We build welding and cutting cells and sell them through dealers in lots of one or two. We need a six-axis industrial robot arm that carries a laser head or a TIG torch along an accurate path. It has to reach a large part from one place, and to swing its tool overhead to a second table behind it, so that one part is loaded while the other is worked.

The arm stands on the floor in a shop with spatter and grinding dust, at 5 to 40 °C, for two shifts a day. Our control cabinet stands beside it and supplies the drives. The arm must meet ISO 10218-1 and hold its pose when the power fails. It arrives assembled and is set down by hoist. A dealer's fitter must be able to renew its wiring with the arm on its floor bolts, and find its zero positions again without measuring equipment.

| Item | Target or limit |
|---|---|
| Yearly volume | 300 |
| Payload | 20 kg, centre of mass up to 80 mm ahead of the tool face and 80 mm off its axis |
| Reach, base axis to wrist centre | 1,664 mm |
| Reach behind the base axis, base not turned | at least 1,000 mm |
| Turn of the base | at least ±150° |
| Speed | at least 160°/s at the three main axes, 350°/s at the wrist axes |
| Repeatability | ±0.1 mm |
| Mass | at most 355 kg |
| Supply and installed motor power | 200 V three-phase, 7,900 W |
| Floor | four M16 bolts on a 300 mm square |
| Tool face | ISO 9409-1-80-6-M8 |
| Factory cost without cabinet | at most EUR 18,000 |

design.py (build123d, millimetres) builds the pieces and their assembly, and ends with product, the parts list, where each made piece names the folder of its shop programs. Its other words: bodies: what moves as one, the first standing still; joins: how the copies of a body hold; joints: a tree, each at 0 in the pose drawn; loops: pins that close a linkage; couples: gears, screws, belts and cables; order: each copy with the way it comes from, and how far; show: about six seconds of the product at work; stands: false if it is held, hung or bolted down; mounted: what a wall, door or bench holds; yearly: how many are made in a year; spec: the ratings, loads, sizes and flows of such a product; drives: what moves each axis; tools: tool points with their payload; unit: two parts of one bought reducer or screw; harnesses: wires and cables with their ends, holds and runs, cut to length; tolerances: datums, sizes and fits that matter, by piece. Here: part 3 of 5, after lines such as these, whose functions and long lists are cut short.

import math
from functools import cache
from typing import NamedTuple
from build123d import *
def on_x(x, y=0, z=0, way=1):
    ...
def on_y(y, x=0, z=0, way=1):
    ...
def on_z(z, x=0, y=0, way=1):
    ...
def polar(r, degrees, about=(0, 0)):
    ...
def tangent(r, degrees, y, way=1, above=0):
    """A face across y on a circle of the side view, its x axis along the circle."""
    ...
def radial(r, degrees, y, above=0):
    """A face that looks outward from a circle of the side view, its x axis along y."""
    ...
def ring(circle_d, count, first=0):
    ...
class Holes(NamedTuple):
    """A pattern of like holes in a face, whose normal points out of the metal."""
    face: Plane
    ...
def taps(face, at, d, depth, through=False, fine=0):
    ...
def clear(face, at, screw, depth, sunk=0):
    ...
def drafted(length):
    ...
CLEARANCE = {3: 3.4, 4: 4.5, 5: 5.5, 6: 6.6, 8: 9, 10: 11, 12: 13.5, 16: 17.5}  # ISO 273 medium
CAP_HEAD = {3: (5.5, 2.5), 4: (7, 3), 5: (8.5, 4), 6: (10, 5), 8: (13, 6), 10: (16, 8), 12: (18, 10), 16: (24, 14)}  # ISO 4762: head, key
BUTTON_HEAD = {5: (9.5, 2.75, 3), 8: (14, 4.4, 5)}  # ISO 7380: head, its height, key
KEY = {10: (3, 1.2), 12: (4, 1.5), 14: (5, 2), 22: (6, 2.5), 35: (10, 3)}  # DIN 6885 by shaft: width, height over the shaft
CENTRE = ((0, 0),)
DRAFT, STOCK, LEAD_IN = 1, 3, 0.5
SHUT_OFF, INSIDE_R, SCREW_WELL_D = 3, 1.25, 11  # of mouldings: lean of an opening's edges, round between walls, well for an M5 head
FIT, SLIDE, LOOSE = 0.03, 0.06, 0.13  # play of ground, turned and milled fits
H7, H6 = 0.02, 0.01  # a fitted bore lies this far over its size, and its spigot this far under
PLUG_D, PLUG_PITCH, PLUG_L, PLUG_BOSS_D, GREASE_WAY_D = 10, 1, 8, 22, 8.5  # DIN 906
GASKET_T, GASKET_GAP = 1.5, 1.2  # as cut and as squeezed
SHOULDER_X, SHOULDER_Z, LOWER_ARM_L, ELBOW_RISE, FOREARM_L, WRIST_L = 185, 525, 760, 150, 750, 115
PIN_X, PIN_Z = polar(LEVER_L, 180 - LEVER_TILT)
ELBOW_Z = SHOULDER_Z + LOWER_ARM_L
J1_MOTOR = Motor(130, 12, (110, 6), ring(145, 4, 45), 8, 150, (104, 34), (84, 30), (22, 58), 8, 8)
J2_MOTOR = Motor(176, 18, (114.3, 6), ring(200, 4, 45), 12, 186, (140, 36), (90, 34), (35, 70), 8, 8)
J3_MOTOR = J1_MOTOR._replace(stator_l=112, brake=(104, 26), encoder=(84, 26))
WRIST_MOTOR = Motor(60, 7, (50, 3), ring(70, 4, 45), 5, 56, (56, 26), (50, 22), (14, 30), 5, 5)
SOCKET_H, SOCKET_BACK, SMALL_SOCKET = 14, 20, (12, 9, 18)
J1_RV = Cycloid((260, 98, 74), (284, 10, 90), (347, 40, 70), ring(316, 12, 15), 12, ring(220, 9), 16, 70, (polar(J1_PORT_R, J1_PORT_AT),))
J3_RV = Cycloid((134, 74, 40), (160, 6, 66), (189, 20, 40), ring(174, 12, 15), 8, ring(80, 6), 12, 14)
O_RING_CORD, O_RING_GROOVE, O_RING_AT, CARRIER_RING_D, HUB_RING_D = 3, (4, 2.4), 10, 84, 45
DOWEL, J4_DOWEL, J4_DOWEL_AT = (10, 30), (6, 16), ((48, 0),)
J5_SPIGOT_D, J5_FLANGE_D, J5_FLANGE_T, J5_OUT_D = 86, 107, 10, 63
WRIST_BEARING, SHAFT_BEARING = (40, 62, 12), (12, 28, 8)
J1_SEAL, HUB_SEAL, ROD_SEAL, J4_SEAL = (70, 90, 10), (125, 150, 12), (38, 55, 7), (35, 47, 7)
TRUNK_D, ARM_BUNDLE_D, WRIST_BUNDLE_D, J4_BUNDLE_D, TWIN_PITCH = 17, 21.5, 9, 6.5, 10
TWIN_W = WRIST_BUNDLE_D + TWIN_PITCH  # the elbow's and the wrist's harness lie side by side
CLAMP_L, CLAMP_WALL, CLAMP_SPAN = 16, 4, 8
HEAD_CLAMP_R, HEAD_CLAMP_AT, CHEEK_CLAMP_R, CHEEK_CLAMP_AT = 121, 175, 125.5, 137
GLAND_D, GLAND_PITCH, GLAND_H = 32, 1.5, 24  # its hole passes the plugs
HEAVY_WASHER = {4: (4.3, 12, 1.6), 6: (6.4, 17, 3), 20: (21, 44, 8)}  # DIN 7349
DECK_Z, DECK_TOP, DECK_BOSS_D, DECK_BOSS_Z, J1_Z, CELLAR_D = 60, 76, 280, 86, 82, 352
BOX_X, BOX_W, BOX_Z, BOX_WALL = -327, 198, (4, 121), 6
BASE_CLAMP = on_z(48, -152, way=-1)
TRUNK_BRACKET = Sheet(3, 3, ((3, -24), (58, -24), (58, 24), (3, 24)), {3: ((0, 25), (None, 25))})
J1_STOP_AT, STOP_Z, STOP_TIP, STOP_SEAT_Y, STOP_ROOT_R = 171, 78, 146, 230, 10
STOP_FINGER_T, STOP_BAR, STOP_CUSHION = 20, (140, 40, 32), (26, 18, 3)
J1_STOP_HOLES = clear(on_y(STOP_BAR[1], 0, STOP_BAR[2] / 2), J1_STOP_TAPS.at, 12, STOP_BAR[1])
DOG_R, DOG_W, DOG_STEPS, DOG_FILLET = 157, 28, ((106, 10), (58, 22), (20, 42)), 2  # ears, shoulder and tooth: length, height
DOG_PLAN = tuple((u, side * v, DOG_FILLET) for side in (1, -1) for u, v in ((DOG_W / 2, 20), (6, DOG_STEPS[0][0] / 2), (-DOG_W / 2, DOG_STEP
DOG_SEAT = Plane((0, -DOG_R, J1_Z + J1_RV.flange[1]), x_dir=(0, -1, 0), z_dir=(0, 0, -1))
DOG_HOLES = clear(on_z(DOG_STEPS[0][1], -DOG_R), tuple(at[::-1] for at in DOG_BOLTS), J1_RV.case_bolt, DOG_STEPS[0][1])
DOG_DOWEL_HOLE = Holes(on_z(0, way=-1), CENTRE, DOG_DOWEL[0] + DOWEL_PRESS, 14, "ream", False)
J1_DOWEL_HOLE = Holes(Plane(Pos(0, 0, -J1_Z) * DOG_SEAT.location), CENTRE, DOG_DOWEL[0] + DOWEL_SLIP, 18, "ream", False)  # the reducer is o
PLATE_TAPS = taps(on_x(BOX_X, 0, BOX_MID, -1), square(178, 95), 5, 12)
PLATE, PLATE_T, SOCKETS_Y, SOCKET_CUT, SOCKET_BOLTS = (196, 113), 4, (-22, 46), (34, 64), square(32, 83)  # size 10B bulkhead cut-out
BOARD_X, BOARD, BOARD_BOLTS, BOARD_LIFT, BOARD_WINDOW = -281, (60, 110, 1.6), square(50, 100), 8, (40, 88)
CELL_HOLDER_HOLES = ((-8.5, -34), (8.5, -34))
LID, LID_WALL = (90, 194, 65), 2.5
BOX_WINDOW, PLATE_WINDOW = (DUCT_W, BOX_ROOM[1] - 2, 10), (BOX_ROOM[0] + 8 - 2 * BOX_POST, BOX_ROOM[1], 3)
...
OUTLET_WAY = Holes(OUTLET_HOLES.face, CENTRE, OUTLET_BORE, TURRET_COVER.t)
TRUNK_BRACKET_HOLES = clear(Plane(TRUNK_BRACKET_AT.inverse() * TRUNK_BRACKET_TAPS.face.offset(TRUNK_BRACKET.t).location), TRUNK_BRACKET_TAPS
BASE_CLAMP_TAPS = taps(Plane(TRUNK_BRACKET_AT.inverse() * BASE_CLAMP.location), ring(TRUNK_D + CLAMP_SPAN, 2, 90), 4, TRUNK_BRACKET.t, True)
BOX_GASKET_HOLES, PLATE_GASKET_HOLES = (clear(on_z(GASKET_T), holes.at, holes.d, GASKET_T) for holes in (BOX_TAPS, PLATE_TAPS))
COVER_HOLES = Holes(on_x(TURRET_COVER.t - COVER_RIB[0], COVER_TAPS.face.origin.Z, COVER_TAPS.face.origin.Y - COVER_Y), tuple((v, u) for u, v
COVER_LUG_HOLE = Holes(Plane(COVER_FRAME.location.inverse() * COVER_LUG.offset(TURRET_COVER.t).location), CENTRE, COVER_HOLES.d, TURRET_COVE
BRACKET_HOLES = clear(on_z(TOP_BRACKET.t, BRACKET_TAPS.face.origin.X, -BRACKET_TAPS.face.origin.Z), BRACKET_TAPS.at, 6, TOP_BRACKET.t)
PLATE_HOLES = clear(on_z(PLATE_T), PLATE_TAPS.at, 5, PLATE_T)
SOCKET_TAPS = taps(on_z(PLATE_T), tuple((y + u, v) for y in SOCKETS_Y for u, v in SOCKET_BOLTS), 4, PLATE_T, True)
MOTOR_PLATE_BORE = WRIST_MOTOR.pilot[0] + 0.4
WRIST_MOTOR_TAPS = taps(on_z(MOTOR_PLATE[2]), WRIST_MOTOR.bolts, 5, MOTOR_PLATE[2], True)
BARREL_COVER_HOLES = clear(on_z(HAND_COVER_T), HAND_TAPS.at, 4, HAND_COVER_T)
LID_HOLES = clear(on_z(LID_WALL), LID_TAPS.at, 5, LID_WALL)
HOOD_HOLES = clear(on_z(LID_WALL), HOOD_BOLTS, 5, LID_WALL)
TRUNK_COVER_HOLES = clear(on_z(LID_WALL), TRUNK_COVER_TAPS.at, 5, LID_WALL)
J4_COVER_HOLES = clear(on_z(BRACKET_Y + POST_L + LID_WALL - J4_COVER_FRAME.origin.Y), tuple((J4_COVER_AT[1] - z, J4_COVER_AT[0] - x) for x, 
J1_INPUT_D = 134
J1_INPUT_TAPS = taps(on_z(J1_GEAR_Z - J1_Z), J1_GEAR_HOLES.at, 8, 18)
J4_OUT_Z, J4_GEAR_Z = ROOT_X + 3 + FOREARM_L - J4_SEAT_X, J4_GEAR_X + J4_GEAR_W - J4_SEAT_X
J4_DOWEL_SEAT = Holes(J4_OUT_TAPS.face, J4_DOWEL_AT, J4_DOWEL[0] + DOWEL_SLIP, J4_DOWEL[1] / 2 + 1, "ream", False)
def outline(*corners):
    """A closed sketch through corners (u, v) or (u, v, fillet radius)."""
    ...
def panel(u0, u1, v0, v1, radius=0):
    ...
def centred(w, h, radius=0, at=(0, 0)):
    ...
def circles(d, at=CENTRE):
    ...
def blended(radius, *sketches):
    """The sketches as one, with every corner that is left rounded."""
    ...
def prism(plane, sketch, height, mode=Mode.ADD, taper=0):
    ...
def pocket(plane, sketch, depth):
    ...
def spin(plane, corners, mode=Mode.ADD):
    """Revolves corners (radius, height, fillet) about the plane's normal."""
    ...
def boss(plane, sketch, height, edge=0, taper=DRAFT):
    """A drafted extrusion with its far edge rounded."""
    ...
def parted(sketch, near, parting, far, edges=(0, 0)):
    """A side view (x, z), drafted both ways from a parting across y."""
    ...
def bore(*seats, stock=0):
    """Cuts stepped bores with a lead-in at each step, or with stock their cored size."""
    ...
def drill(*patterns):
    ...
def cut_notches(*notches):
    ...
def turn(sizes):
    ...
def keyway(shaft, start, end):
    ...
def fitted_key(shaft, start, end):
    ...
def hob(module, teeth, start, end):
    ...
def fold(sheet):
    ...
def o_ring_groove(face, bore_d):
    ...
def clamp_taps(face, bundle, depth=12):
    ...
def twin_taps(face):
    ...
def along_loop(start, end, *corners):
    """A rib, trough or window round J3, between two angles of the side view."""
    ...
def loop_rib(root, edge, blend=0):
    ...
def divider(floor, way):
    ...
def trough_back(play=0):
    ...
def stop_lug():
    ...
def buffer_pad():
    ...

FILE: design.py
@cache
def elbow_housing_skin(stock=0):
    j4, front, cheek_r, cheek_t = on_x(0, 0, ELBOW_RISE), J4_X[1] + stock, CHEEK_D / 2, CHEEK_Y[1] - CHEEK_Y[0]
    felt_land = [(HEAD_ROOM[1] - 1, CHEEK_Y[0] - stock), (HEAD_ROOM[1] - 2, CHEEK_Y[0])] if stock else []
    with BuildPart() as skin:
        spin(j4, [(0, J4_X[0] - 0.5), (J4_D / 2, J4_X[0] - 0.5, 15), (J4_D / 2, front), (0, front)])
        add(parted(panel(J4_X[0], 300, 0, 300), -J4_D, CHEEK_Y[1], J4_D), mode=Mode.INTERSECT)
        spin(on_y(0), [(0, CHEEK_Y[1]), (cheek_r, CHEEK_Y[1]), (cheek_r - drafted(cheek_t + stock), CHEEK_Y[0] - stock), *felt_land, (0, CHEEK_Y[0])])
        add(boss(on_y(CHEEK_Y[1], way=-1), outline(*ELBOW_WALL), cheek_t))
        add(boss(tangent(J3_MARK_R - 6, J3_MARK_AT, CHEEK_Y[1], -1), centred(ZERO_PAD_W, 12, 3), cheek_t))
        add(boss(on_y(CHEEK_Y[1]), circles(GEARCASE_D + 2), GEARCASE_Y - CHEEK_Y[1], 4))
        add(boss(on_y(0), centred(J3_MOTOR.frame + 4, J3_MOTOR.frame + 4, 14), J3_MOTOR_Y + stock))
        add(boss(on_y(CHEEK_Y[1], way=-1), outline(*ELBOW_NECK), NECK_Y - CHEEK_Y[1], 5).mirror(on_y(CHEEK_Y[1])))
        add(boss(ELBOW_CLAMP.offset(CHEEK_Y[1] - ELBOW_CLAMP.origin.Y), centred(20, 40, 5), ELBOW_CLAMP.origin.Y - CHEEK_Y[1] + stock))
        prism(on_y(BRACKET_Y, way=-1), panel(*BRACKET_PAD), BRACKET_Y - CHEEK_Y[1])
        add(along_loop(TROUGH_FROM, TROUGH_MOUTH[1], *loop_rib(CHEEK_Y[0], RIB_EDGES[1])))
        add(along_loop(TROUGH_FROM - 3, TROUGH_MOUTH[0], *trough_back()))
        add([stop_lug(), buffer_pad()])
        prism(J4_MOTOR_SEAT.face.offset(stock), centred(WRIST_MOTOR.frame + 4, WRIST_MOTOR.frame + 4, 5), -16 - stock)
        prism(on_y(CREST_W / 2, 0, ELBOW_RISE, -1), outline(*CREST), CREST_W)
        if stock:
            prism(CREST_TAPS.face, centred(CREST[3][0] - CREST[4][0], CREST_W), stock)
        prism(j4.offset(J4_X[1] - 12), panel(-MARK_R, -100, -MARK_W / 2, MARK_W / 2, 1), 12 + stock)
        prism(j4.offset(J4_X[1] - 42), panel(-KEEL_W / 2, KEEL_W / 2, -KEEL_R, -100, 3), 26)
    return skin.part


def make_elbow_housing(stock=0):
    j4, wall_x = on_x(0, 0, ELBOW_RISE), J4_SEAL_SEAT.face.origin.X
    inner, outer, lean, mouth = LOOP_RIB[1], HEAD_ROOM[1], drafted(TROUGH_Y - CHEEK_Y[0]), CHEEK_Y[0] - STOCK - 1
    with BuildPart() as housing:
        add(elbow_housing_skin(stock))
        add(along_loop(TROUGH_FROM, TROUGH_MOUTH[1], (inner, CHEEK_Y[0]), (inner + 1, mouth), (outer + lean, mouth), (outer, TROUGH_Y, LANE_R), (inner + lean, TROUGH_Y, LANE_R)),
            mode=Mode.SUBTRACT)
        add(along_loop(TROUGH_FROM - 1, TROUGH_MOUTH[0] - 5, *divider(TROUGH_Y, -1)))
        spin(j4, [(0, J4_SEAT_X + stock), (76, J4_SEAT_X + stock), (76, J4_SEAT_X - 3), (106, J4_SEAT_X - 3, 6), (106, 260), (0, 260)], Mode.SUBTRACT)
        prism(j4.offset(wall_x), blended(6, circles(200), circles(PINION_ROOM_D, ((0, J4_MOTOR_Z - ELBOW_RISE),))), J4_SEAT_X - 14 - wall_x, Mode.SUBTRACT)
        prism(on_x(J4_SEAT_X - 14, 0, J4_MOTOR_Z), circles(PINION_NOOK[0]), PINION_NOOK[1], Mode.SUBTRACT)
        bore(J3_CASE_SEAT, J4_CASE_SEAT, J4_SEAL_SEAT, J4_MOTOR_SEAT, stock=stock)
        if not stock:
            bore(J3_RING_SEAT, EAR_RECESS)
            drill(J3_CASE_TAPS, J3_MOTOR_TAPS, J4_CASE_TAPS, J4_MOTOR_TAPS, BRACKET_TAPS, POST_TAPS, DRIVER_HOLES, *ELBOW_PLUGS, *GREASE_WAYS,
                  CREST_TAPS, twin_taps(CHEEK_CLAMP), twin_taps(ELBOW_CLAMP))
            cut_notches(J3_NOTCHES[1], J4_NOTCHES[0])
    return housing.part


def cheek_outline(side, inset=0):
    """The forearm's side: a long flat that ends in the round cheek."""
    h, r = SIDE_H / 2 - inset, CHEEK_R[side] - inset
    tip = min(h, r)
    flat = [(COVER_FACE_X + 3 * inset, h), (0, h)] if tip == h else [(COVER_FACE_X + 3 * inset, h), (GAP_X, h), (0, tip)]
    return blended(0, circles(2 * r), outline(*flat, *((x, -z) for x, z in flat[::-1])))


def belt_well(start, height, corner):
    return blended(0, circles(height), outline((start, -height / 2, corner), (0, -height / 2), (0, height / 2), (start, height / 2, corner)))


@cache
def forearm_skin(stock=0):
    with BuildPart() as skin:
        spin(on_x(0), [(0, BARREL_X - 5), (BARREL_D / 2 - 1, BARREL_X - 5), (BARREL_D / 2 - 1, BARREL_X), (SPINE_D[0] / 2, BARREL_X + 3, 21), (SPINE_D[1] / 2, GAP_X - 10),
                       (SIDE_H / 2 - 4, GAP_X + 5), (0, GAP_X + 5)])
        prism(on_y(2 - SIDE_Y), centred(1200, 300), 2 * SIDE_Y - 4, Mode.INTERSECT)
        for side in (-1, 1):
            add(boss(on_y(0, way=side), cheek_outline(side), SIDE_Y + stock))
        prism(on_z(-100), panel(GAP_X, 100, -GAP_Y, GAP_Y, 8), 200, Mode.SUBTRACT)
        spin(on_x(0), [(0, ROOT_X - stock), (J4_D / 2, ROOT_X - stock), (J4_D / 2, ROOT_X + ROOT_T, 4), (BARREL_D / 2 + 2, ROOT_X + ROOT_T, 5),
                       (BARREL_D / 2, BARREL_X - 1), (0, BARREL_X - 1)])
        add(boss(on_y(GAP_Y), panel(-ZERO_PAD_W / 2, ZERO_PAD_W / 2, CHEEK_R[1] - 6, J5_MARK_R, 2), SIDE_Y + stock - GAP_Y))  # J5 zero mark
        root = on_x(ROOT_X - stock)
        prism(root, panel(-MARK_R, -80, -MARK_W / 2, MARK_W / 2, 1), 21 + stock)  # J4 zero mark
        prism(root, panel(-KEEL_W / 2, KEEL_W / 2, -118, 120, 2), 16 + stock)
        prism(on_x(ROOT_X + 5), panel(-KEEL_W / 2 + 2, KEEL_W / 2 - 2, -107, -80, 3), 40)
        for x, length, top in SADDLE_LUGS:
            prism(on_x(x), panel(-KEEL_W / 2, KEEL_W / 2, 80, top, 3), length)
        prism(on_x(ROOT_X + 5), panel(-8, 8, 80, 112), 50)
        revolve(Plane.XY.rotated((216, 0, 0)) * panel(ROOT_X + 8, ROOT_X + 60, BARREL_D / 2 - 2, BARREL_D / 2 + 3.5, 1), Axis.X, 36)  # curved pad under the barrel
        prism(HAND_TAPS.face.offset(stock), centred(*HAND_PAD), -40)
    return skin.part


def make_forearm(stock=0):
    inner_y = WELL_FLOOR - FLOOR_T
    with BuildSketch() as well:
        add(belt_well(WELL_X, WELL_H, 4))
        for x, z in SIDE_BOLTS:
            add(centred(SIDE_POST_D + 14 * (x < GAP_X), 26, 6, (x - 7 * (x < GAP_X), z + math.copysign(6.5, z))), mode=Mode.SUBTRACT)
    with BuildPart() as forearm:
        add(forearm_skin(stock))
        spin(on_x(0), [(0, ROOT_X + ROOT_WALL), (BARREL_D / 2 - 6, ROOT_X + ROOT_WALL, 6), (BARREL_D / 2 - 7, BARREL_X - 9, 10), (0, BARREL_X - 9)], Mode.SUBTRACT)
        prism(on_x(BARREL_X - 20), centred(2 * inner_y, 96, 12), GAP_X - GAP_WALL - BARREL_X + 20, Mode.SUBTRACT)
        for side, cheek_floor, seat_d in ((-1, -J5_SEAT_Y, J5_FLANGE_D), (1, CHEEK_FLOOR, WELL_H - 1)):
            prism(on_y(side * cheek_floor, way=side), well.sketch, 30, Mode.SUBTRACT)
            if stock:
                prism(on_y(side * cheek_floor, way=side), circles(seat_d), stock)
            prism(on_y(side * (WELL_FLOOR + stock), way=side), panel(*MOTOR_BAY, -WELL_H / 2, WELL_H / 2, 10), 30, Mode.SUBTRACT)
            prism(on_y(-70, MOTOR_X[side]), centred(*WINDOW, 6), 140, Mode.SUBTRACT)
        pocket(on_x(GAP_X + 1), circles(ACCESS_D), 10)
        pocket(HAND_TAPS.face.offset(5), centred(*HAND_HOLE), 40)
        prism(on_y(-inner_y, TIE_BAR_X, TIE_BAR_TOP - TIE_BAR[1] / 2), centred(*TIE_BAR, 2), 2 * inner_y)
        pocket(on_z(0, TIE_BAR_X), circles(10, ring(WRIST_BUNDLE_D + 7, 2, 90)), 20)
        bore(J4_OUT_SEAT, J5_CASE_SEAT, JOURNAL_SEAT, stock=stock)
        if not stock:
            drill(J4_OUT_HOLES, J4_DOWEL_HOLE, HAND_TAPS, J5_CASE_TAPS, JOURNAL_TAPS, *MOTOR_PLATE_TAPS.values(), *SIDE_TAPS.values(), *SADDLE_TAPS)
            cut_notches(J4_NOTCHES[1], J5_NOTCHES[0])
    return forearm.part


@cache
def side_cover_skin(side, stock=0):
    with BuildPart() as skin:
        add(boss(on_z(-stock), cheek_outline(side, 1.3), LID_FLANGE_T + stock, 1.5, taper=2))
        add(boss(on_z(1), belt_well(LID_X, LID_H, 12), LID_Y - SIDE_Y - 1, 8, taper=4))
    return skin.part


def side_cover(side, stock):
    with BuildPart() as cover:
        add(side_cover_skin(side, stock))
        add(boss(on_z(-5), belt_well(LID_X + LID_T, LID_H - 2 * LID_T, 8), LID_Y - SIDE_Y - LID_T + 5, 4, taper=4), mode=Mode.SUBTRACT)
        for x, z in SIDE_BOLTS:
            prism(on_z(-stock), centred(SIDE_POST_D, 17, 6, (x, z + math.copysign(2, z))), 19 + stock)
            prism(on_z(18), circles(SIDE_POST_D - 0.5, ((x, z),)), 5)
        if not stock:
            drill(SIDE_HOLES)
    return cover.part


def make_j5_cover(stock=0):
    return side_cover(-1, stock)


def make_j6_cover(stock=0):
    return side_cover(1, stock)


@cache
def wrist_body_skin(stock=0):
    with BuildPart() as skin:
        spin(on_y(0), [(0, -WRIST_Y - stock), (WRIST_R[0], -WRIST_Y - stock), (WRIST_R[0], -30), (WRIST_R[1], 30), (WRIST_R[1], WRIST_Y + stock), (0, WRIST_Y + stock)])
        spin(on_x(0), [(0, 0), (NECK_D / 2, 0), (NECK_D / 2, NOSE_X[0], 2), (NOSE_D / 2, NOSE_X[0], 4), (NOSE_D / 2, NOSE_X[1] + stock), (0, NOSE_X[1] + stock)])
        add(boss(on_z(8 - WRIST_R[1], way=-1), panel(-ZERO_PAD_W / 2, ZERO_PAD_W / 2, 0.5 - WRIST_Y, 16 - WRIST_Y, 3), J5_MARK_R + 8 - WRIST_R[1]))
    return skin.part


def make_wrist_body(stock=0):
    with BuildPart() as body:
        add(wrist_body_skin(stock))
        bore(J5_OUT_SEAT, WRIST_BEARING_SEAT, J6_CASE_SEAT, stock=stock)
        if not stock:
            drill(J5_OUT_HOLES, J6_CASE_TAPS, *WRIST_PLUGS)
            cut_notches(J5_NOTCHES[1], J6_NOTCHES[0])
    return body.part


# ======== Turned and milled pieces

def make_j1_cable_tube():
    with BuildPart() as tube:
        turn(J1_TUBE)
        drill(J1_TUBE_HOLES)
    return tube.part


def make_j4_cable_tube():
    with BuildPart() as tube:
        turn(J4_TUBE)
        drill(J4_TUBE_HOLES)
    return tube.part


def make_j1_gear():
    with BuildPart() as gear:
        turn(J1_GEAR)
        hob(J1_MODULE, J1_GEAR_TEETH, 0, J1_GEAR_W)
        drill(J1_GEAR_HOLES)
    return gear.part


def make_j4_gear():
    with BuildPart() as gear:
        turn(J4_GEAR)
        hob(J4_MODULE, J4_GEAR_TEETH, 0, J4_GEAR_W)
        drill(J4_GEAR_HOLES)
    return gear.part


def pinion(sizes, module, teeth):
    (_, hub_end), (_, end) = sizes.outside
    with BuildPart() as gear:
        turn(sizes)
        hob(module, teeth, hub_end, end)
        keyway(sizes.inside[0][0], 0, end)
    return gear.part


def make_j1_pinion():
    return pinion(J1_PINION, J1_MODULE, J1_PINION_TEETH)


def make_j4_pinion():
    return pinion(J4_PINION, J4_MODULE, J4_PINION_TEETH)


def groove_centre(teeth):
    return pulley_d(teeth) / 2 - GROOVE_DEPTH + GROOVE_R


def groove_flank(teeth):
    """One side of the groove on +x: the ends of its straight flank, and where the tip's radius meets the rim."""
    rim, way = pulley_d(teeth) / 2, Vector(polar(1, GROOVE_FLARE))
    foot = polar(GROOVE_R, 90 + GROOVE_FLARE, (groove_centre(teeth), 0))
    beside = Vector(polar(GROOVE_TIP_R, 90 + GROOVE_FLARE, foot))
    length = math.sqrt(beside.dot(way) ** 2 + (rim - GROOVE_TIP_R) ** 2 - beside.length ** 2) - beside.dot(way)
    tip = (beside + way * length).normalized() * rim
    return foot, polar(length, GROOVE_FLARE, foot), (tip.X, tip.Y)


def pulley(sizes, teeth):
    _, (_, start), (_, end) = sizes.outside
    foot, neck, tip = groove_flank(teeth)
    with BuildSketch() as groove:
        with BuildLine():
            Line(foot, neck)
            TangentArc(neck, tip, tangent=polar(1, GROOVE_FLARE))
            Polyline(tip, (tip[0] + 1, tip[1]), (tip[0] + 1, 0))
            mirror(about=Plane.XZ)
            ThreePointArc(foot, (groove_centre(teeth) - GROOVE_R, 0), (foot[0], -foot[1]))
        make_face()
    with BuildPart() as wheel:
        turn(sizes)
        with BuildSketch(on_z(start)):
            with PolarLocations(0, teeth):
                add(groove.sketch)
        extrude(amount=end - start, dir=(0, 0, 1), mode=Mode.SUBTRACT)
        keyway(sizes.inside[0][0], 0, end)
    return wheel.part

def make_motor_pulley():
    return pulley(MOTOR_PULLEY, SMALL_TEETH)


def make_wrist_pulley():
    return pulley(WRIST_PULLEY, LARGE_TEETH)


def make_shaft_pulley():
    return pulley(SHAFT_PULLEY, SMALL_TEETH)


def make_elbow_hub():
    with BuildPart() as hub:
        turn(ELBOW_HUB)
        o_ring_groove(HUB_TAPS.face, HUB_RING_D)
        drill(HUB_HOLES, BOLT_RING_SEATS, HUB_DOWEL_HOLES, CARRIER_DOWELS)
    return hub.part


def rod_pin(sizes):
    with BuildPart() as pin:
        turn(sizes)
        pocket(on_z(sizes.outside[-1][1]), centred(2 * PIN_THREAD, PIN_SLOT[0]), PIN_SLOT[1])
    return pin.part


def make_lower_pin():
    return rod_pin(LOWER_PIN)


def make_upper_pin():
    return rod_pin(UPPER_PIN)


def make_pin_spacer():
    with BuildPart() as spacer:
        turn(PIN_SPACER)
    return spacer.part


def make_pin_sleeve():
    with BuildPart() as sleeve:
        turn(PIN_SLEEVE)
    return sleeve.part


def make_cone_spacer():
    with BuildPart() as spacer:
        turn(CONE_SPACER)
    return spacer.part


def make_wrist_journal():
    with BuildPart() as journal:
        turn(JOURNAL)
        drill(JOURNAL_HOLES)
    return journal.part


def key_floor(shaft):
    return shaft / 2 + KEY[shaft][1] - KEY[shaft][0]


def make_cross_shaft():
    with BuildPart() as shaft:
        turn(CROSS_SHAFT)
        for d, middle in CROSS_SHAFT_KEYS:
            with BuildSketch(on_x(key_floor(d), 0, middle)):
                SlotOverall(KEY_L, KEY[d][0], rotation=90)
            extrude(amount=KEY[d][0], mode=Mode.SUBTRACT)
        drill(*CROSS_SHAFT_TAPS)
    return shaft.part


def make_tool_flange():
    with BuildPart() as flange:
        turn(TOOL_FLANGE)
        drill(TOOL_TAPS, TOOL_DOWEL, FLANGE_HOLES)
        cut_notches(J6_NOTCHES[1])
    return flange.part


def make_arm_hatch():
    with BuildPart() as hatch:
        extrude(centred(*HATCH[:2], HATCH_R), HATCH[2])
        drill(HATCH_HOLES)
    return hatch.part


def make_gland_plate():
    with BuildPart() as plate:
        extrude(centred(*GLAND_PLATE[:2], HATCH_R), GLAND_PLATE[2])
        drill(GLAND_PLATE_HOLES, GLAND_TAP)
    return plate.part


def make_stop_dog():
    (ears, ear_t), (shoulder, shoulder_h), (tooth, height) = DOG_STEPS
    half = [(ears / 2, 0), (ears / 2, ear_t), (shoulder / 2, ear_t, DOG_FILLET), (shoulder / 2, shoulder_h), (tooth / 2, shoulder_h, DOG_FILLET), (tooth / 2, height)]
    with BuildPart() as dog:
        extrude(outline(*DOG_PLAN), height)
        prism(on_x(-DOG_W), outline(*half, *((-y, *rest) for y, *rest in half[::-1])), 2 * DOG_W, Mode.INTERSECT)
        drill(DOG_HOLES, DOG_DOWEL_HOLE)
    return dog.part


def stop_flank(y):
    """Half the finger's width, y from its seat: with its pad it lies flat on the dog's tooth at the end of the travel."""
    lean = math.radians(180 - J1_STOP_AT)
    return (STOP_SEAT_Y + y) * math.tan(lean) - (DOG_STEPS[-1][0] / 2 + STOP_CUSHION[2]) / math.cos(lean)


def stop_plan():
    (length, depth, _), tip = STOP_BAR, STOP_TIP - STOP_SEAT_Y
    half = [(stop_flank(tip), tip, 1), (stop_flank(0), 0, STOP_ROOT_R), (length / 2, 0, 1), (length / 2, depth, 3)]
    return half + [(-x, y, r) for x, y, r in half[::-1]]


def make_j1_stop():
    with BuildPart() as stop:
        extrude(outline(*stop_plan()), STOP_BAR[2])
        prism(on_z(STOP_FINGER_T), panel(-STOP_BAR[0], STOP_BAR[0], -STOP_SEAT_Y, 0), STOP_BAR[2], Mode.SUBTRACT)
        drill(J1_STOP_HOLES)
    return stop.part


# ======== Sheet pieces

def make_turret_cover():
    with BuildPart() as cover:
        fold(TURRET_COVER)
        drill(OUTLET_HOLES, OUTLET_WAY, COVER_HOLES, COVER_LUG_HOLE)
    return cover.part


def make_top_bracket():
    with BuildPart() as bracket:
        fold(TOP_BRACKET)
        drill(BRACKET_HOLES)
    return bracket.part


def make_trunk_bracket():
    with BuildPart() as bracket:
        fold(TRUNK_BRACKET)
        drill(TRUNK_BRACKET_HOLES, BASE_CLAMP_TAPS)
    return bracket.part


def gasket(outside, window, thickness, *holes):
    with BuildPart() as part:
        extrude(centred(*outside), thickness)
        extrude(centred(*window), thickness, mode=Mode.SUBTRACT)
        drill(*holes)
    return part.part


def make_box_gasket():
    return gasket((*PLATE, PLATE_R), BOX_WINDOW, GASKET_T, BOX_GASKET_HOLES)


def make_plate_gasket():
    return gasket((*PLATE, PLATE_R), PLATE_WINDOW, GASKET_T, PLATE_GASKET_HOLES)


def make_lid_gasket():
    return gasket(LID_GASKET, LID_ISLAND, LID_GASKET_T)


def make_head_felt():
    return washer(*HEAD_FELT)


def make_head_cover():
    """Rolled up from its front edge, which lies on the y axis."""
    outside = HEAD_COVER_R + HEAD_COVER_T
    with BuildPart() as cover:
        revolve(on_x(0) * panel(*HEAD_COVER_Y, 0, HEAD_COVER_T), Axis((0, 0, outside), (0, -1, 0)), 180)
        drill(*(clear(radial(outside, degrees - 90, y, outside), CENTRE, 5, HEAD_COVER_T) for degrees, y in HEAD_COVER_BOLTS))
    return cover.part


def make_barrel_cover():
    with BuildPart() as cover:
        extrude(centred(*HAND_PAD), HAND_COVER_T)
        drill(BARREL_COVER_HOLES)
    return cover.part


def make_socket_plate():
    with BuildPart() as plate:
        extrude(centred(*PLATE, PLATE_R), PLATE_T)
        for y in SOCKETS_Y:
            prism(Plane.XY, centred(*SOCKET_CUT, 2, (y, 0)), PLATE_T, Mode.SUBTRACT)
        drill(PLATE_HOLES, SOCKET_TAPS)
    return plate.part


def make_motor_plate():
    with BuildPart() as plate:
        with BuildSketch():
            RectangleRounded(*MOTOR_PLATE[:2], PLATE_R)
            Circle(MOTOR_PLATE_BORE / 2, mode=Mode.SUBTRACT)
            with Locations(*PLATE_BOLTS):
                SlotCenterToCenter(PLATE_SLOT, PLATE_SLOT_W, mode=Mode.SUBTRACT)
        extrude(amount=MOTOR_PLATE[2])
        drill(WRIST_MOTOR_TAPS)
    return plate.part


def washer(bore_d, outside, thickness):
    with BuildPart() as part:
        with BuildSketch():
            Circle(outside / 2)
            Circle(bore_d / 2, mode=Mode.SUBTRACT)
        extrude(amount=thickness)
    return part.part


def lever_shim(thickness):
    with BuildPart() as shim:
        extrude(circles(SHIM_D), thickness)
        drill(*SHIM_HOLES)
    return shim.part


def make_hub_shim():
    return lever_shim(SHIM_T - 2 * GRIP_T)


def carrier_friction_shim():
    with BuildPart() as shim:
        add(washer(*CARRIER_GRIP))
        drill(*CARRIER_GRIP_HOLES)
    return shim.part


def make_thrust_ring():
    with BuildPart() as thrust_ring:
        add(washer(*THRUST_RING))
        drill(THRUST_RING_HOLES)
    return thrust_ring.part


def make_small_pulley_rim():
    return washer(CLEARANCE[5], MOTOR_PULLEY.outside[1][0], RIM_WASHER_T)


def make_large_pulley_rim():
    return washer(CLEARANCE[5], WRIST_PULLEY.outside[1][0], RIM_WASHER_T)


# ======== Plastic covers

def tub(w, d, h, corner, edge, wall=0):
    return boss(Plane.XY, centred(w - 2 * wall, d - 2 * wall, corner - wall), h - wall, edge - wall)


def screw_wells(skin, holes, height, wall=0):
    """Sinks a well for each screw, rounded at its floor and, inside the cover, at its root."""
    with BuildPart() as well:
        extrude(circles(SCREW_WELL_D + 2 * wall), height, taper=-DRAFT)
        if not wall:
            fillet(well.edges().group_by(Axis.Z)[0], INSIDE_R)
    add([holes.face.location * Pos(u, v, -wall) * well.part for u, v in holes.at], mode=Mode.SUBTRACT)
    if wall:
        fillet(above_rim(skin.edges(Select.NEW)), INSIDE_R)


def above_rim(edges):
    return [edge for edge in edges if edge.center().Z > 0.1]


def opening(sketch, height):
    """A notch up from a cover's rim; its edges lean, for the mould's halves to shut on each other."""
    return boss(Plane.XY, sketch, height, INSIDE_R, SHUT_OFF)


def battery_lid_skin(wall=0):
    with BuildPart() as skin:
        add(tub(*LID, 7, 4, wall))
        screw_wells(skin, LID_HOLES, LID[2], wall)
    return skin.part


def make_battery_lid():
    with BuildPart() as lid:
        add(battery_lid_skin())
        add(battery_lid_skin(LID_WALL), mode=Mode.SUBTRACT)
        drill(LID_HOLES)
    return lid.part


def cable_hood_skin(wall=0):
    x0, x1, y0, y1 = HOOD
    foot, top, r = 1.15 * wall, 14 + 0.6 * wall, 40 - wall
    with BuildPart() as skin:
        prism(on_x(x0), outline((y0 + foot, 0), (y1 - foot, 0), (y1 - top, HOOD_H - wall, r), (y0 + top, HOOD_H - wall, r)), x1 - x0)
        add(boss(Plane.XY, panel(x0 + wall, x1 - wall, y0 - 5, y1 + 5), HOOD_H + 1), mode=Mode.INTERSECT)
        ends = skin.faces().sort_by(Axis.X)
        fillet(above_rim(ends[0].edges() + ends[-1].edges()), INSIDE_R)
        screw_wells(skin, HOOD_HOLES, HOOD_H, wall)
    return skin.part


def make_cable_hood():
    with BuildPart() as hood:
        add(cable_hood_skin())
        add(cable_hood_skin(LID_WALL), mode=Mode.SUBTRACT)
        drill(HOOD_HOLES)
    return hood.part


def trunk_cover_foot():
    """A forked tab that lies on a boss in the well."""
    root, screw, r = TRUNK_COVER[0][3] - 3, TRUNK_FACE.origin.X - TRUNK_FOOT_TAP.face.origin.X, CLEARANCE[5] / 2
    half = [(11, root), (10, screw + 8, 3), (r + 0.3, screw + 8, 1), (r, screw - r - 1, r - 0.2)]
    sole = TRUNK_FOOT_TAP.face.origin.Z - TRUNK_FACE.origin.Z
    with BuildPart() as foot:
        prism(on_x(sole), outline(*half, *((-y, *rest) for y, *rest in half[::-1])), TRUNK_FOOT_T + 1)
        split(bisect_by=Plane((sole + TRUNK_FOOT_T, 0, screw - r - 1), z_dir=(1, 0, drafted(1))), keep=Keep.BOTTOM)
    return foot.part


def trunk_cover_skin(wall=0):
    with BuildPart() as skin:
        loft([on_x(x) * outline((near + wall, 0), (far - wall, 0), (far - wall - depth / 40, depth - wall, r - wall), (near + wall + depth / 40, depth - wall, r - wall))
              for x, near, far, depth, r in TRUNK_COVER], ruled=True)
        add(boss(Plane.XY, panel(-10 * wall, TRUNK_COVER[1][0] - wall, -60, 60), 110, taper=SHUT_OFF), mode=Mode.INTERSECT)
        fillet(above_rim(skin.faces().sort_by(Axis.X)[-1].edges()), INSIDE_R + LID_WALL - wall)
        if not wall:
            add([boss(Plane.XY, centred(16, 28, 6, (x, y - math.copysign(7, y))), LID_WALL) for x, y in TRUNK_COVER_HOLES.at])
            fillet(above_rim(skin.edges(Select.NEW)), INSIDE_R)
            add(trunk_cover_foot())
            fillet(skin.edges(Select.NEW).sort_by(Axis.X)[-1], INSIDE_R)
    return skin.part


def make_trunk_cover():
    """Houses the loose wires that twist with J1, and roofs the cable tube; open at its foot."""
    with BuildPart() as cover:
        add(trunk_cover_skin())
        add(trunk_cover_skin(LID_WALL), mode=Mode.SUBTRACT)
        add(boss(Plane.XY, centred(16, TRUNK_D + 6, at=(TRUNK_COVER[1][0], TURRET_CLAMP.origin.Y)), 41, INSIDE_R), mode=Mode.SUBTRACT)
        drill(TRUNK_COVER_HOLES)
    return cover.part


def j4_motor_cover_skin(wall=0):
    with BuildPart() as skin:
        add(tub(*J4_COVER, 6, 5, wall))
        screw_wells(skin, J4_COVER_HOLES, J4_COVER[2], wall)
    return skin.part


def j4_cover_openings():
    """Over the trough, over the top bracket, round the motor and the tube, and at the clamp."""
    (h, w, _), (x, z) = J4_COVER, J4_COVER_AT
    top, front = -h / 2, -w / 2
    return [opening(circles(HEAD_D, ((z, x),)), 12), opening(panel(-h, z - BRACKET_PAD[3] + 2, -w, w), 7),
            opening(outline((top + 5, front + 10), (top - 15, front - 10), (h / 2 - 12, front - 10), (h / 2 - 12, front + 10)), 75),
            opening(centred(TWIN_W + 8, 20, at=(z - ELBOW_CLAMP.origin.Z, w / 2)), 51)]


def make_j4_motor_cover():
    """Houses the J4 motor, its plugs and the loose wires that twist with J4."""
    with BuildPart() as cover:
        add(j4_motor_cover_skin())
        add(j4_motor_cover_skin(LID_WALL), mode=Mode.SUBTRACT)
        for notch in j4_cover_openings():
            add(notch, mode=Mode.SUBTRACT)
        drill(J4_COVER_HOLES)
    return cover.part


def make_outlet_hood():
    w, reach, h = OUTLET
    with BuildPart() as hood:
        extrude(centred(w, h), reach)
        fillet([edge for edge in hood.edges() if edge.center().Z > 1 and edge.center().Y < h / 2 - 1], 13)
        extrude(circles(OUTLET_FLANGE[0]), OUTLET_FLANGE[1])
        revolve(circles(OUTLET_BORE), Axis((0, OUTLET_BEND, 0), (-1, 0, 0)), 90, mode=Mode.SUBTRACT)
        prism(on_y(OUTLET_BEND, 0, OUTLET_BEND), circles(OUTLET_BORE), h, Mode.SUBTRACT)
        drill(Holes(on_z(0, way=-1), tuple((u, -v) for u, v in OUTLET_BOLTS), TAPPING_PILOT, 12, through=False))
    return hood.part


def make_mouth_cap():
    """Roofs the trough's mouth up to the cheek clamp, which shuts its end round the harnesses."""
    (start, end), inner, outer, seat = TROUGH_MOUTH, LOOP_RIB[1], HEAD_ROOM[1], CHEEK_Y[1]
    height, plan = WRIST_BUNDLE_D + 2 * CLAMP_WALL, centred(CLAMP_L, TWIN_W + 2 * CLAMP_SPAN + 4, 1)
    with BuildPart() as cap:
        add(along_loop(start - 5, CHEEK_CLAMP_AT, (inner - LID_WALL, seat), (outer + LID_WALL, seat),
                       (outer + LID_WALL, seat + height + MOUTH_CAP_T, 2), (inner - LID_WALL, seat + height + MOUTH_CAP_T, 2)))
        add(along_loop(start - 3, end + 1, (inner, seat), (outer, seat), (outer, seat + height + 2), (inner, seat + height + 2)), mode=Mode.SUBTRACT)
        add(along_loop(end, CHEEK_CLAMP_AT, (inner, seat), (outer, seat), (outer, seat + height), (inner, seat + height)), mode=Mode.SUBTRACT)
        add(along_loop(start - 6, start + 0.2, *trough_back(0.3)), mode=Mode.SUBTRACT)
        prism(CHEEK_CLAMP, plan, height, Mode.SUBTRACT)
        prism(CHEEK_CLAMP.offset(height), plan, MOUTH_CAP_T)
        drill(clear(CHEEK_CLAMP.offset(height + MOUTH_CAP_T), twin_taps(CHEEK_CLAMP).at, 4, MOUTH_CAP_T))
    return cap.part


def make_shoulder_cap():
    seat, (_, catch, floor) = CAP_SEAT.steps[0][0] / 2, CAP_GROOVE
    tip, inside = 1 - floor, seat - 2.8
    barb = Plane.XZ * outline((seat - 1, 0.8 - catch), (seat + CAP_BARB, -catch - 0.9), (seat - 1, tip))
    with BuildPart() as cap:
        with BuildSketch(Plane.XZ) as section:
            with BuildLine():
                TangentArc((0, CAP_RISE), (CAP_D / 2, 2.5), tangent=(1, 0))
                Polyline((CAP_D / 2, 2.5), (CAP_D / 2, 0), (seat - 0.2, 0), (seat - 0.5, tip), (inside + 0.3, tip), (inside, 1))
                TangentArc((0, CAP_RISE - 3), (inside, 1), tangent=(1, 0))
                Line((0, CAP_RISE - 3), (0, CAP_RISE))
            make_face()
            for corner, radius in zip(((inside, 1, 0), (seat, 0, 0)), CAP_ROOT_R):
                fillet(section.vertices().sort_by_distance(corner)[0], radius)
        revolve(axis=Axis.Z)
        for side in (-1, 1):
            revolve(barb.rotate(Axis.Z, 90 * side - CAP_FINGER / 3), Axis.Z, 2 * CAP_FINGER / 3)
            with PolarLocations(seat - 1, 2, 90 + side * CAP_FINGER / 2):
                add(boss(on_z(-floor), centred(10, 4), floor - 1, INSIDE_R), mode=Mode.SUBTRACT)
    return cap.part


def make_battery_board():
    with BuildPart() as board:
        extrude(centred(*BOARD[:2]), BOARD[2])
        drill(Holes(on_z(BOARD[2]), BOARD_BOLTS + CELL_HOLDER_HOLES, 3.2, BOARD[2]))
    return board.part


# ======== Bought parts

def sleeve(start, outside, inside=()):
    """A plain stepped ring or shaft of a bought unit."""
    def side(steps):
        return [(d / 2, z) for k, (d, end) in enumerate(steps) for z in (steps[k - 1][1] if k else start, end)]
    spin(Plane.XY, side(outside) + (side(inside) or [(0, start), (0, outside[-1][1])])[::-1])


def motor_sockets(m):
    """The mouths of the power and encoder sockets; the shaft points to +z from the flange at z = 0."""
    encoder_z = -m.stator_l - m.brake[1] - m.encoder[1] / 2
    if m is WRIST_MOTOR:
        w, h, _ = SMALL_SOCKET
        return on_x(-w / 2, (m.frame + h) / 2, 10 - m.stator_l, -1), on_x(-w / 2, (m.encoder[0] + h) / 2, encoder_z + 2, -1)
    return on_y(m.frame / 2 + SOCKET_H, 0, SOCKET_BACK - m.stator_l), on_y(m.encoder[0] / 2 + SOCKET_H, 0, encoder_z)


def socket_body(m, mouth, d):
    if m is WRIST_MOTOR:
        prism(mouth, centred(SMALL_SOCKET[1] + 2, SMALL_SOCKET[2], at=(-1, 0)), -SMALL_SOCKET[0])
    else:
        prism(mouth, circles(d), -SOCKET_H - 6)


@cache
def motor_stator(m):
    notch, (corner, _) = CAP_HEAD[m.bolt][0] / 2 + m.frame / 50, m.bolts[0]
    with BuildSketch() as section:
        Rectangle(m.frame, m.frame)
        with PolarLocations(0, 4):
            add(panel(corner - notch, m.frame, corner - notch, m.frame, notch), mode=Mode.SUBTRACT)
        with PolarLocations(m.frame / 2, 2, 90):
            Rectangle(m.frame / 22, m.frame * 0.45, mode=Mode.SUBTRACT)
    with BuildPart() as stator:
        extrude(centred(m.frame, m.frame, m.frame / 12), -m.flange_t)
        extrude(section.sketch, -m.stator_l)
        extrude(circles(m.pilot[0] - H6), m.pilot[1])
        socket_body(m, motor_sockets(m)[0], 26)
        neck, air = m.shaft[0] / 2 + 3.05, m.frame * 0.25 + 0.5
        spin(Plane.XY, [(0, 10), (neck, 10), (neck, -m.flange_t), (air, -m.flange_t), (air, 8 - m.stator_l), (neck, 8 - m.stator_l), (neck, -m.stator_l), (0, -m.stator_l)],
             Mode.SUBTRACT)
        drill(clear(Plane.XY, m.bolts, m.bolt, m.flange_t))
    return stator.part


def rotor_tap(m):
    return taps(on_z(m.shaft[1]), CENTRE, m.end_screw, 2.5 * m.end_screw)


@cache
def motor_rotor(m):
    (d, length), disc_z = m.shaft, -m.stator_l - 6
    with BuildPart() as rotor:
        sleeve(-m.stator_l - m.brake[1] - 8, ((d / 2, disc_z), (m.brake[0] * 0.7, disc_z + 4), (d + 6, 9 - m.stator_l), (m.frame / 2, -m.flange_t - 1),
                                              (d + 6, m.shoulder), (d - 0.02, length)))
        fitted_key(d, m.shoulder + 3, length - 2)
        drill(rotor_tap(m))
    return rotor.part


@cache
def motor_brake(m):
    with BuildPart() as brake:
        sleeve(-m.stator_l - m.brake[1], ((m.brake[0], -m.stator_l),), ((m.shaft[0] / 2 + 1, -m.stator_l - 6.2), (m.brake[0] * 0.7 + 2, -m.stator_l)))
    return brake.part


@cache
def motor_encoder(m):
    back = on_z(-m.stator_l - m.brake[1], way=-1)
    with BuildPart() as encoder:
        add(boss(back, circles(m.encoder[0]), m.encoder[1], 3, taper=0))
        socket_body(m, motor_sockets(m)[1], 16)
        prism(back, circles(m.shaft[0] / 2 + 0.2), 9, Mode.SUBTRACT)
    return encoder.part


def cycloid_case_holes(rv, way=-1):
    _, start, end = rv.flange
    return clear(on_z(start, way=way), rv.case_bolts, rv.case_bolt, end - start)


def cycloid_case(rv):
    (d, start, end), (flange_d, flange_from, flange_to), (groove_w, groove_depth) = rv.case, rv.flange, O_RING_GROOVE
    groove = flange_to + O_RING_AT
    with BuildPart() as case:
        sleeve(start, ((d, flange_from), (flange_d, flange_to), (d - H6, groove - groove_w / 2), (d - 2 * groove_depth, groove + groove_w / 2), (d - H6, end)),
               ((rv.carrier[0] + 0.1, flange_from), (rv.carrier[0] + 10.1, flange_to), (rv.carrier[0] + 0.1, end)))
        drill(cycloid_case_holes(rv))
        if rv is J1_RV:
            drill(J1_DOWEL_HOLE)
    return case.part


def carrier_holes(rv):
    if rv is J3_RV:
        return clear(on_z(rv.carrier[1]), rv.carrier_bolts, rv.carrier_bolt, rv.carrier[1], 14)
    return taps(on_z(0, way=-1), rv.carrier_bolts, rv.carrier_bolt, 28)


def cycloid_carrier(rv):
    (d, length, bore_d), (_, race_from, race_to) = rv.carrier, rv.flange
    inside = ((bore_d, rv.input_from - 0.1), (J1_INPUT_D + 0.1, length)) if rv is J1_RV else ((bore_d, length),)
    with BuildPart() as carrier:
        sleeve(0, ((d - FIT, race_from + 0.05), (d + 10, race_to - 0.05), (d - FIT, length)), inside)
        drill(carrier_holes(rv), J3_DOWEL_HOLES if rv is J3_RV else Holes(on_z(length), rv.port, GREASE_WAY_D, length))
    return carrier.part


def make_j1_reducer_input():
    top = J1_GEAR_Z - J1_Z
    with BuildPart() as part:
        sleeve(J1_RV.input_from, ((J1_INPUT_D, top), (J1_GEAR.inside[0][0] - FIT, top + 6)), ((J1_RV.carrier[2], top + 6),))
        drill(J1_INPUT_TAPS)
    return part.part


def input_gear(rv, m, to_carrier):
    """The reducer's input gear, keyed and bolted to the motor's shaft, in the motor's frame."""
    with BuildPart() as gear:
        sleeve(m.shoulder, ((rv.carrier[2] - 0.1, to_carrier - rv.input_from),))
        prism(on_z(m.shoulder), circles(m.shaft[0]), m.shaft[1] - m.shoulder + 2, Mode.SUBTRACT)
        keyway(m.shaft[0], m.shoulder, m.shaft[1])
        extrude(circles(CLEARANCE[m.end_screw]), to_carrier, mode=Mode.SUBTRACT)
    return gear.part


def unit_part(sizes, *holes, key=None):
    with BuildPart() as part:
        sleeve(sizes.start, sizes.outside, sizes.inside)
        if key:
            fitted_key(*key)
        drill(*holes)
    return part.part


@cache
def bearing_ring(sizes, outer, taper=0):
    """One ring of a rolling bearing; a taper bearing's cone is widest at z = 0."""
    bore_d, outside, width = sizes
    race, gap = bore_d / 2 + (outside - bore_d) * (0.25 if taper else 0.2), 0.03 if outer else -0.03
    track = [(race + taper, 0), (race - taper, width)] if taper else [(race, 0), (race, width * 0.3), (race + 1, width / 2), (race, width * 0.7), (race, width)]
    seat = outside / 2 if outer else bore_d / 2
    with BuildPart() as part:
        spin(Plane.XY, [(r + gap, z) for r, z in track] + [(seat, width, 0.6), (seat, 0, 0.6)])
    return part.part


@cache
def lip_seal(sizes):
    r, outer, w = sizes[0] / 2, sizes[1] / 2, sizes[2]
    with BuildPart() as seal:
        spin(Plane.XY, [(r + 1, 0), (outer, 0), (outer, w), (outer - 1.5, w), (outer - 1.5, 2), (r + 2.5, 2), (r + 2, w - 1), (r - 0.3, w - 1), (r - 0.3, w - 2.5)])
    return seal.part


def o_ring_bore(rv):
    return round(rv.case[0] - 2 * O_RING_GROOVE[1])


def o_ring(bore_d, cord=O_RING_CORD):
    with BuildPart() as part:
        Torus((bore_d + cord) / 2, cord / 2)
    return part.part

def mitre_section(apex_distance):
    """A mitre gear's teeth where a plane square to its axis cuts them."""
    pitch_r, corners = BEVEL_MODULE * BEVEL_TEETH / 2, []
    flank = ((-1.2, 0.95), (0, 0.73), (0.5, 0.53), (0.95, 0.27))  # height and half thickness, in modules
    for k in range(BEVEL_TEETH):
        for side, steps in ((-1, flank), (1, flank[::-1])):
            for height, half in steps:
                cone = math.pi / 4 + math.atan(height * BEVEL_MODULE / (pitch_r * math.sqrt(2)))
                turn_by = math.degrees(half * BEVEL_MODULE / (pitch_r * math.sqrt(2) * math.sin(cone)))
                corners.append(polar(apex_distance * math.tan(cone), 360 * k / BEVEL_TEETH + side * turn_by))
    return on_z(apex_distance) * outline(*corners)


@cache
def make_mitre_gear():
    heel = BEVEL_MODULE * BEVEL_TEETH
    with BuildPart() as gear:
        loft([mitre_section(10), mitre_section(22)], ruled=True)
        spin(Plane.XY, [(0, BEVEL_FRONT), (11, BEVEL_FRONT), (14, 11), (heel - 16, 16), (heel - 21, 21), (0, 21)], Mode.INTERSECT)
        sleeve(20, ((26, BEVEL_BACK - 2), (16, BEVEL_BACK)))
        prism(Plane.XY, circles(BEVEL_BORE), BEVEL_BACK, Mode.SUBTRACT)
        keyway(BEVEL_BORE, 0, BEVEL_BACK)
    return gear.part


def belt_outline(span, teeth, grow):
    small, large = pulley_d(SMALL_TEETH) / 2 + grow, pulley_d(teeth) / 2 + grow
    wrap, motor = 90 + math.degrees(math.asin((large - small) / span)), (-span, 0)
    with BuildSketch() as sketch:
        with BuildLine():
            ThreePointArc(polar(large, -wrap), (large, 0), polar(large, wrap))
            Line(polar(large, wrap), polar(small, wrap, motor))
            ThreePointArc(polar(small, wrap, motor), (-span - small, 0), polar(small, -wrap, motor))
            Line(polar(small, -wrap, motor), polar(large, -wrap))
        make_face()
    return sketch.sketch


def belt(span, teeth):
    with BuildPart() as part:
        extrude(belt_outline(span, teeth, BELT_T), BELT_W, dir=(0, 0, 1))
        extrude(belt_outline(span, teeth, 0), BELT_W, dir=(0, 0, 1), mode=Mode.SUBTRACT)
    return part.part


def key(shaft):
    with BuildPart() as part:
        with BuildSketch(on_x(key_floor(shaft))):
            SlotOverall(KEY_L, KEY[shaft][0], rotation=90)
        extrude(amount=KEY[shaft][0])
    return part.part


def hexagon(across_flats):
    return outline(*ring(across_flats / math.cos(math.pi / 6), 6))


@cache
def cap_screw(d, length):
    head, socket = CAP_HEAD[d]
    with BuildPart() as screw:
        spin(Plane.XY, [(0, -length), (d / 2 - 0.4, -length), (d / 2, 0.4 - length), (d / 2, 0), (head / 2, 0), (head / 2, 0.9 * d), (head / 2 - 0.1 * d, d), (0, d)])
        pocket(on_z(d), hexagon(socket), 0.55 * d)
    return screw.part


def button_screw(length, d=5):
    head, height, key = BUTTON_HEAD[d]
    with BuildPart() as screw:
        spin(Plane.XY, [(0, -length), (d / 2 - 0.4, -length), (d / 2, 0.4 - length), (d / 2, 0), (head / 2, 0), (head / 2, 0.5), (key, height, 2), (0, height)])
        pocket(on_z(height), hexagon(key), 0.4 * d)
    return screw.part


@cache
def tapping_screw(d, length, head, height):
    with BuildPart() as screw:
        spin(Plane.XY, [(0, -length), (d / 2, 2 - length), (d / 2, 0), (head / 2, 0), (head / 2, height, 1.5), (0, height)])
        pocket(on_z(height), blended(0, centred(4, 1), centred(1, 4)), 2)
    return screw.part


@cache
def make_lock_nut():
    with BuildPart() as nut:
        extrude(hexagon(30), 18)
        extrude(circles(28), 24)
        extrude(circles(PIN_THREAD), 24, mode=Mode.SUBTRACT)
    return nut.part


@cache
def dowel(sizes, oversize=0):
    d, length = sizes
    with BuildPart() as pin:
        turn(Turned(0, ((d + oversize, length),)))
    return pin.part


@cache
def make_grease_plug():
    with BuildPart() as plug:
        extrude(circles(PLUG_D), -PLUG_L)
        pocket(Plane.XY, hexagon(5), 4)
    return plug.part


@cache
def buffer(sizes, stud):
    with BuildPart() as part:
        add(boss(Plane.XY, circles(sizes[0]), sizes[1], 2, taper=0))
        extrude(circles(stud), -1.5 * stud)
    return part.part


@cache
def cable_clamp(bundle, second=0):
    """A two-screw clamp whose halves close round the laid bundle, or two, which run along x."""
    height, pitch = bundle + 2 * CLAMP_WALL, TWIN_PITCH if second else 0
    with BuildPart() as clamp:
        extrude(centred(CLAMP_L, bundle + pitch + 2 * CLAMP_SPAN, 3), height)
        prism(on_x(-CLAMP_L, pitch / 2, height / 2), circles(bundle), 2 * CLAMP_L, Mode.SUBTRACT)
        if second:
            prism(on_x(-CLAMP_L, -pitch / 2, height / 2), circles(second), 2 * CLAMP_L, Mode.SUBTRACT)
        drill(clear(on_z(height), clamp_taps(Plane.XY, bundle + pitch).at, 4, height))
    return clamp.part


@cache
def make_gland():
    with BuildPart() as gland:
        extrude(hexagon(GLAND_D + 6), 6)
        add(boss(Plane.XY, circles(GLAND_D + 4), GLAND_H, 5, taper=0))
        extrude(circles(GLAND_D), -9)
        prism(on_z(-9), circles(ARM_BUNDLE_D), GLAND_H + 9, Mode.SUBTRACT)
    return gland.part


@cache
def standoff(thread, flats, length, stud):
    with BuildPart() as post:
        extrude(hexagon(flats), length)
        extrude(circles(thread), -stud)
        pocket(on_z(length), circles(thread), 2 * thread)
    return post.part


def cable_bush(tube, lip):
    r = tube.inside[0][0] / 2
    ribs = [corner for z in (3, 7, 11) for corner in ((r, z), (r + 0.6, z), (r, z + 3))]
    with BuildPart() as bush:
        spin(Plane.XY, [(r - 3, -3, 2.5), (r + lip, -3), (r + lip, 0), (r, 0), *ribs, (r - 3, 14)])
    return bush.part


def stopper(hole_d, length):
    """A tapered rubber stopper, pushed in until 1 mm stands out."""
    with BuildPart() as plug:
        spin(Plane.XY, [(0, 1), (hole_d / 2 + 0.3, 1), (hole_d / 2 - 0.1, -length), (0, -length)])
    return plug.part


def make_stop_pad():
    with BuildPart() as pad:
        extrude(centred(*STOP_CUSHION[:2], 1), STOP_CUSHION[2])
    return pad.part


def make_access_plug():
    r = ACCESS_D / 2
    with BuildPart() as plug:
        spin(Plane.XY, [(0, -1.5), (r + 3, -1.5, 1), (r + 3, 0), (r, 0), (r, GAP_WALL), (r + 1.5, GAP_WALL), (r - 0.5, GAP_WALL + 3), (r - 2.5, GAP_WALL + 3), (r - 2.5, 1), (0, 1)])
    return plug.part


def make_bulkhead_socket():
    with BuildPart() as socket:
        extrude(centred(43, 93, 4), 4)
        extrude(centred(43, 73, 5), 28)
        extrude(centred(SOCKET_CUT[0] - 1, SOCKET_CUT[1] - 1, 2), -SOCKET_TAIL)
        pocket(on_z(28), centred(35, 65, 3), 16)
        drill(clear(on_z(4), SOCKET_BOLTS, 4, 4))
    return socket.part


# ======== Where everything sits

FLOOR = Location()
SHOULDER = Pos(SHOULDER_X, 0, SHOULDER_Z)
ELBOW = Pos(SHOULDER_X, 0, ELBOW_Z)
WRIST = ELBOW * Pos(FOREARM_L, 0, ELBOW_RISE)
EYES = (SHOULDER * Pos(PIN_X, 0, PIN_Z), ELBOW * Pos(PIN_X, 0, PIN_Z))
MOTORS = {1: J1_MOTOR, 2: J2_MOTOR, 3: J3_MOTOR, 4: WRIST_MOTOR, 5: WRIST_MOTOR, 6: WRIST_MOTOR}
MOTOR_AT = {
    1: Plane(J1_MOTOR_SEAT.face.origin, x_dir=(-1, 0, 0), z_dir=(0, 0, -1)).location,
    2: Plane(J2_MOTOR_SEAT.face.origin, x_dir=(0, 0, 1), z_dir=(0, -1, 0)).location,
    3: ELBOW * Plane((0, J3_MOTOR_Y, 0), x_dir=(0, 0, 1), z_dir=(0, -1, 0)).location,
    4: ELBOW * Plane(J4_MOTOR_SEAT.face.origin, x_dir=(0, -1, 0), z_dir=(1, 0, 0)).location,
    5: WRIST * on_y(-WELL_FLOOR, MOTOR_X[-1], 0, -1).location,
    6: WRIST * on_y(WELL_FLOOR, MOTOR_X[1]).location}
UNIT_AT = {
    1: Pos(0, 0, J1_Z), 2: SHOULDER * on_y(J2_Y).location, 3: ELBOW * on_y(J3_Y).location,
    4: ELBOW * J4_CASE_SEAT.face.location, 5: WRIST * J5_CASE_TAPS.face.location, 6: WRIST * J6_CASE_TAPS.face.location}
J1_INPUT_AT = UNIT_AT[1] * Rot(0, 0, 180 / J1_GEAR_TEETH)
HUB_AT = ELBOW * on_y(HUB_Y).location
PLATE_AT = PLATE_TAPS.face.offset(GASKET_GAP).location
STOP_AT = Pos(0, STOP_SEAT_Y, STOP_Z)
HOOD_AT = on_y(COVER_Y, *OUTLET_AT, -1).location
BOARD_AT = Pos(BOARD_X, 0, BOX_Z[1] + BOARD_LIFT)
HATCH_FRAME = SHOULDER * HATCH_TAPS.face.location
GLAND_PLATE_AT = SHOULDER * GLAND_PLATE_TAPS.face.location
GLAND_AT = GLAND_PLATE_AT * GLAND_TAP.face.location
HEAD_COVER_AT = ELBOW * Rot(0, -90 - HEAD_SEAM, 0) * Pos(0, 0, -HEAD_COVER_R - HEAD_COVER_T)
J1_TUBE_AT, J4_TUBE_AT = Pos(0, 0, DECK_Z + 1), UNIT_AT[4] * on_z(J4_OUT_Z, way=-1).location
CROSS_AT = WRIST * on_y(0).location
CLAMPS = {  # bore, span of the bundles, places
    "Base clamp": (TRUNK_D, TRUNK_D, [BASE_CLAMP.location]),
    "Trunk clamp": (TRUNK_D, TRUNK_D, [TURRET_CLAMP.location]),
    "Arm clamp": (ARM_BUNDLE_D, ARM_BUNDLE_D, [SHOULDER_CLAMP.location]),
    "Twin clamp": (WRIST_BUNDLE_D, TWIN_W, [SHOULDER * NECK_CLAMP.location, SHOULDER * HEAD_CLAMP.location, ELBOW * CHEEK_CLAMP.location]),
    "Wrist clamp": (WRIST_BUNDLE_D, TWIN_W, [ELBOW * ELBOW_CLAMP.location])}


def over(frame, holes, rise=0):
    """A place above each hole of a pattern."""
    return [frame * holes.face.location * Pos(u, v, rise) for u, v in holes.at]


def clamp_screws(piece):
    d, span, frames = CLAMPS[piece]
    return [place for frame in frames for place in over(frame, clamp_taps(Plane.XY, span), d + 2 * CLAMP_WALL)]


def tube_ends(frame, tube):
    return [frame * on_z(tube.start).location, frame * on_z(tube.outside[-1][1], way=-1).location]


def in_groove(frame, face):
    return frame * face.offset(-O_RING_GROOVE[1] / 2).location


def squeezed(face, gap, thickness):
    return face.offset((gap - thickness) / 2).location


def on_stop_flank(side):
    y, (out, along) = STOP_TIP - STOP_SEAT_Y + 1 + STOP_CUSHION[0] / 2, polar(1, J1_STOP_AT - 180)
    return STOP_AT * Plane((side * stop_flank(y), y, STOP_FINGER_T - STOP_CUSHION[1] / 2), x_dir=(-side * along, out, 0), z_dir=(side * out, along, 0)).location


def in_rod_eyes(reach):
    return [eye * on_y(ROD_Y - way * reach, way=way).location for eye in EYES for way in (1, -1)]


PLACES = {
    **{f"Wrist motor {part}": [MOTOR_AT[k] for k in (4, 5, 6)] for part in ("stator", "rotor", "brake", "encoder")},
    **{f"Hub bearing {part}": [ELBOW * on_y(y, way=way).location for y, way in zip(HUB_BEARINGS_Y, (1, -1))] for part in ("cone", "cup")},
    **{f"Rod bearing {part}": in_rod_eyes(SLOT_W / 2 - SPACER_L) for part in ("cone", "cup")},
    **{f"Shaft bearing {part}": [CROSS_AT * Pos(0, 0, y) for y in (JOURNAL_Y[0], JOURNAL_Y[1] - SHAFT_BEARING[2])] for part in ("inner", "outer")},
    "Hub seal": [ELBOW * on_y(COLLAR_Y + LEAD_IN + HUB_SEAL[2], way=-1).location, ELBOW * on_y(HEAD_Y[1] - LEAD_IN, way=-1).location],
    "Rod seal": in_rod_eyes(ROD_EYE_W / 2 - LEAD_IN),
    "Pin spacer": [in_rod_eyes(SLOT_W / 2)[k] for k in (0, 2, 3)],
    "Pin washer": [eye * on_y(PIN_FACE_Y + grip).location for eye, grip in zip(EYES, (LOWER_GRIP, UPPER_GRIP))],
    "Cone spacer": in_rod_eyes(CONE_GAP / 2)[::2],
    "Pin nut": [eye * on_y(PIN_FACE_Y + grip + HEAVY_WASHER[PIN_THREAD][2]).location for eye, grip in zip(EYES, (LOWER_GRIP, UPPER_GRIP))],
    "Dowel": over(FLOOR, FORK_DOWELS, -FORK_DOWELS.depth),
    "Hub dowel": over(ELBOW, LEVER_DOWELS, -LEVER_DOWELS.depth) + over(HUB_AT, CARRIER_DOWELS, -CARRIER_DOWELS.depth),
    "J4 dowel": over(UNIT_AT[4], J4_DOWEL_SEAT, -J4_DOWEL[1] / 2),
    "Dog dowel": over(DOG_SEAT.location, DOG_DOWEL_HOLE, -DOG_DOWEL_HOLE.depth),
    "Lever friction shim": [HUB_AT * Pos(0, 0, -SHIM_T), HUB_AT * Pos(0, 0, -GRIP_T)],
    "Stop pad": [on_stop_flank(side) for side in (1, -1)],
    "Bolt O-ring": over(HUB_AT, HUB_TAPS, -BOLT_RING_SEAT[1] / 2),
    "Cheek stopper": [place * on_z(0, way=-1).location for place in over(ELBOW, DRIVER_HOLES, -DRIVER_HOLES.depth)],
    "Tube bush": tube_ends(J1_TUBE_AT, J1_TUBE),
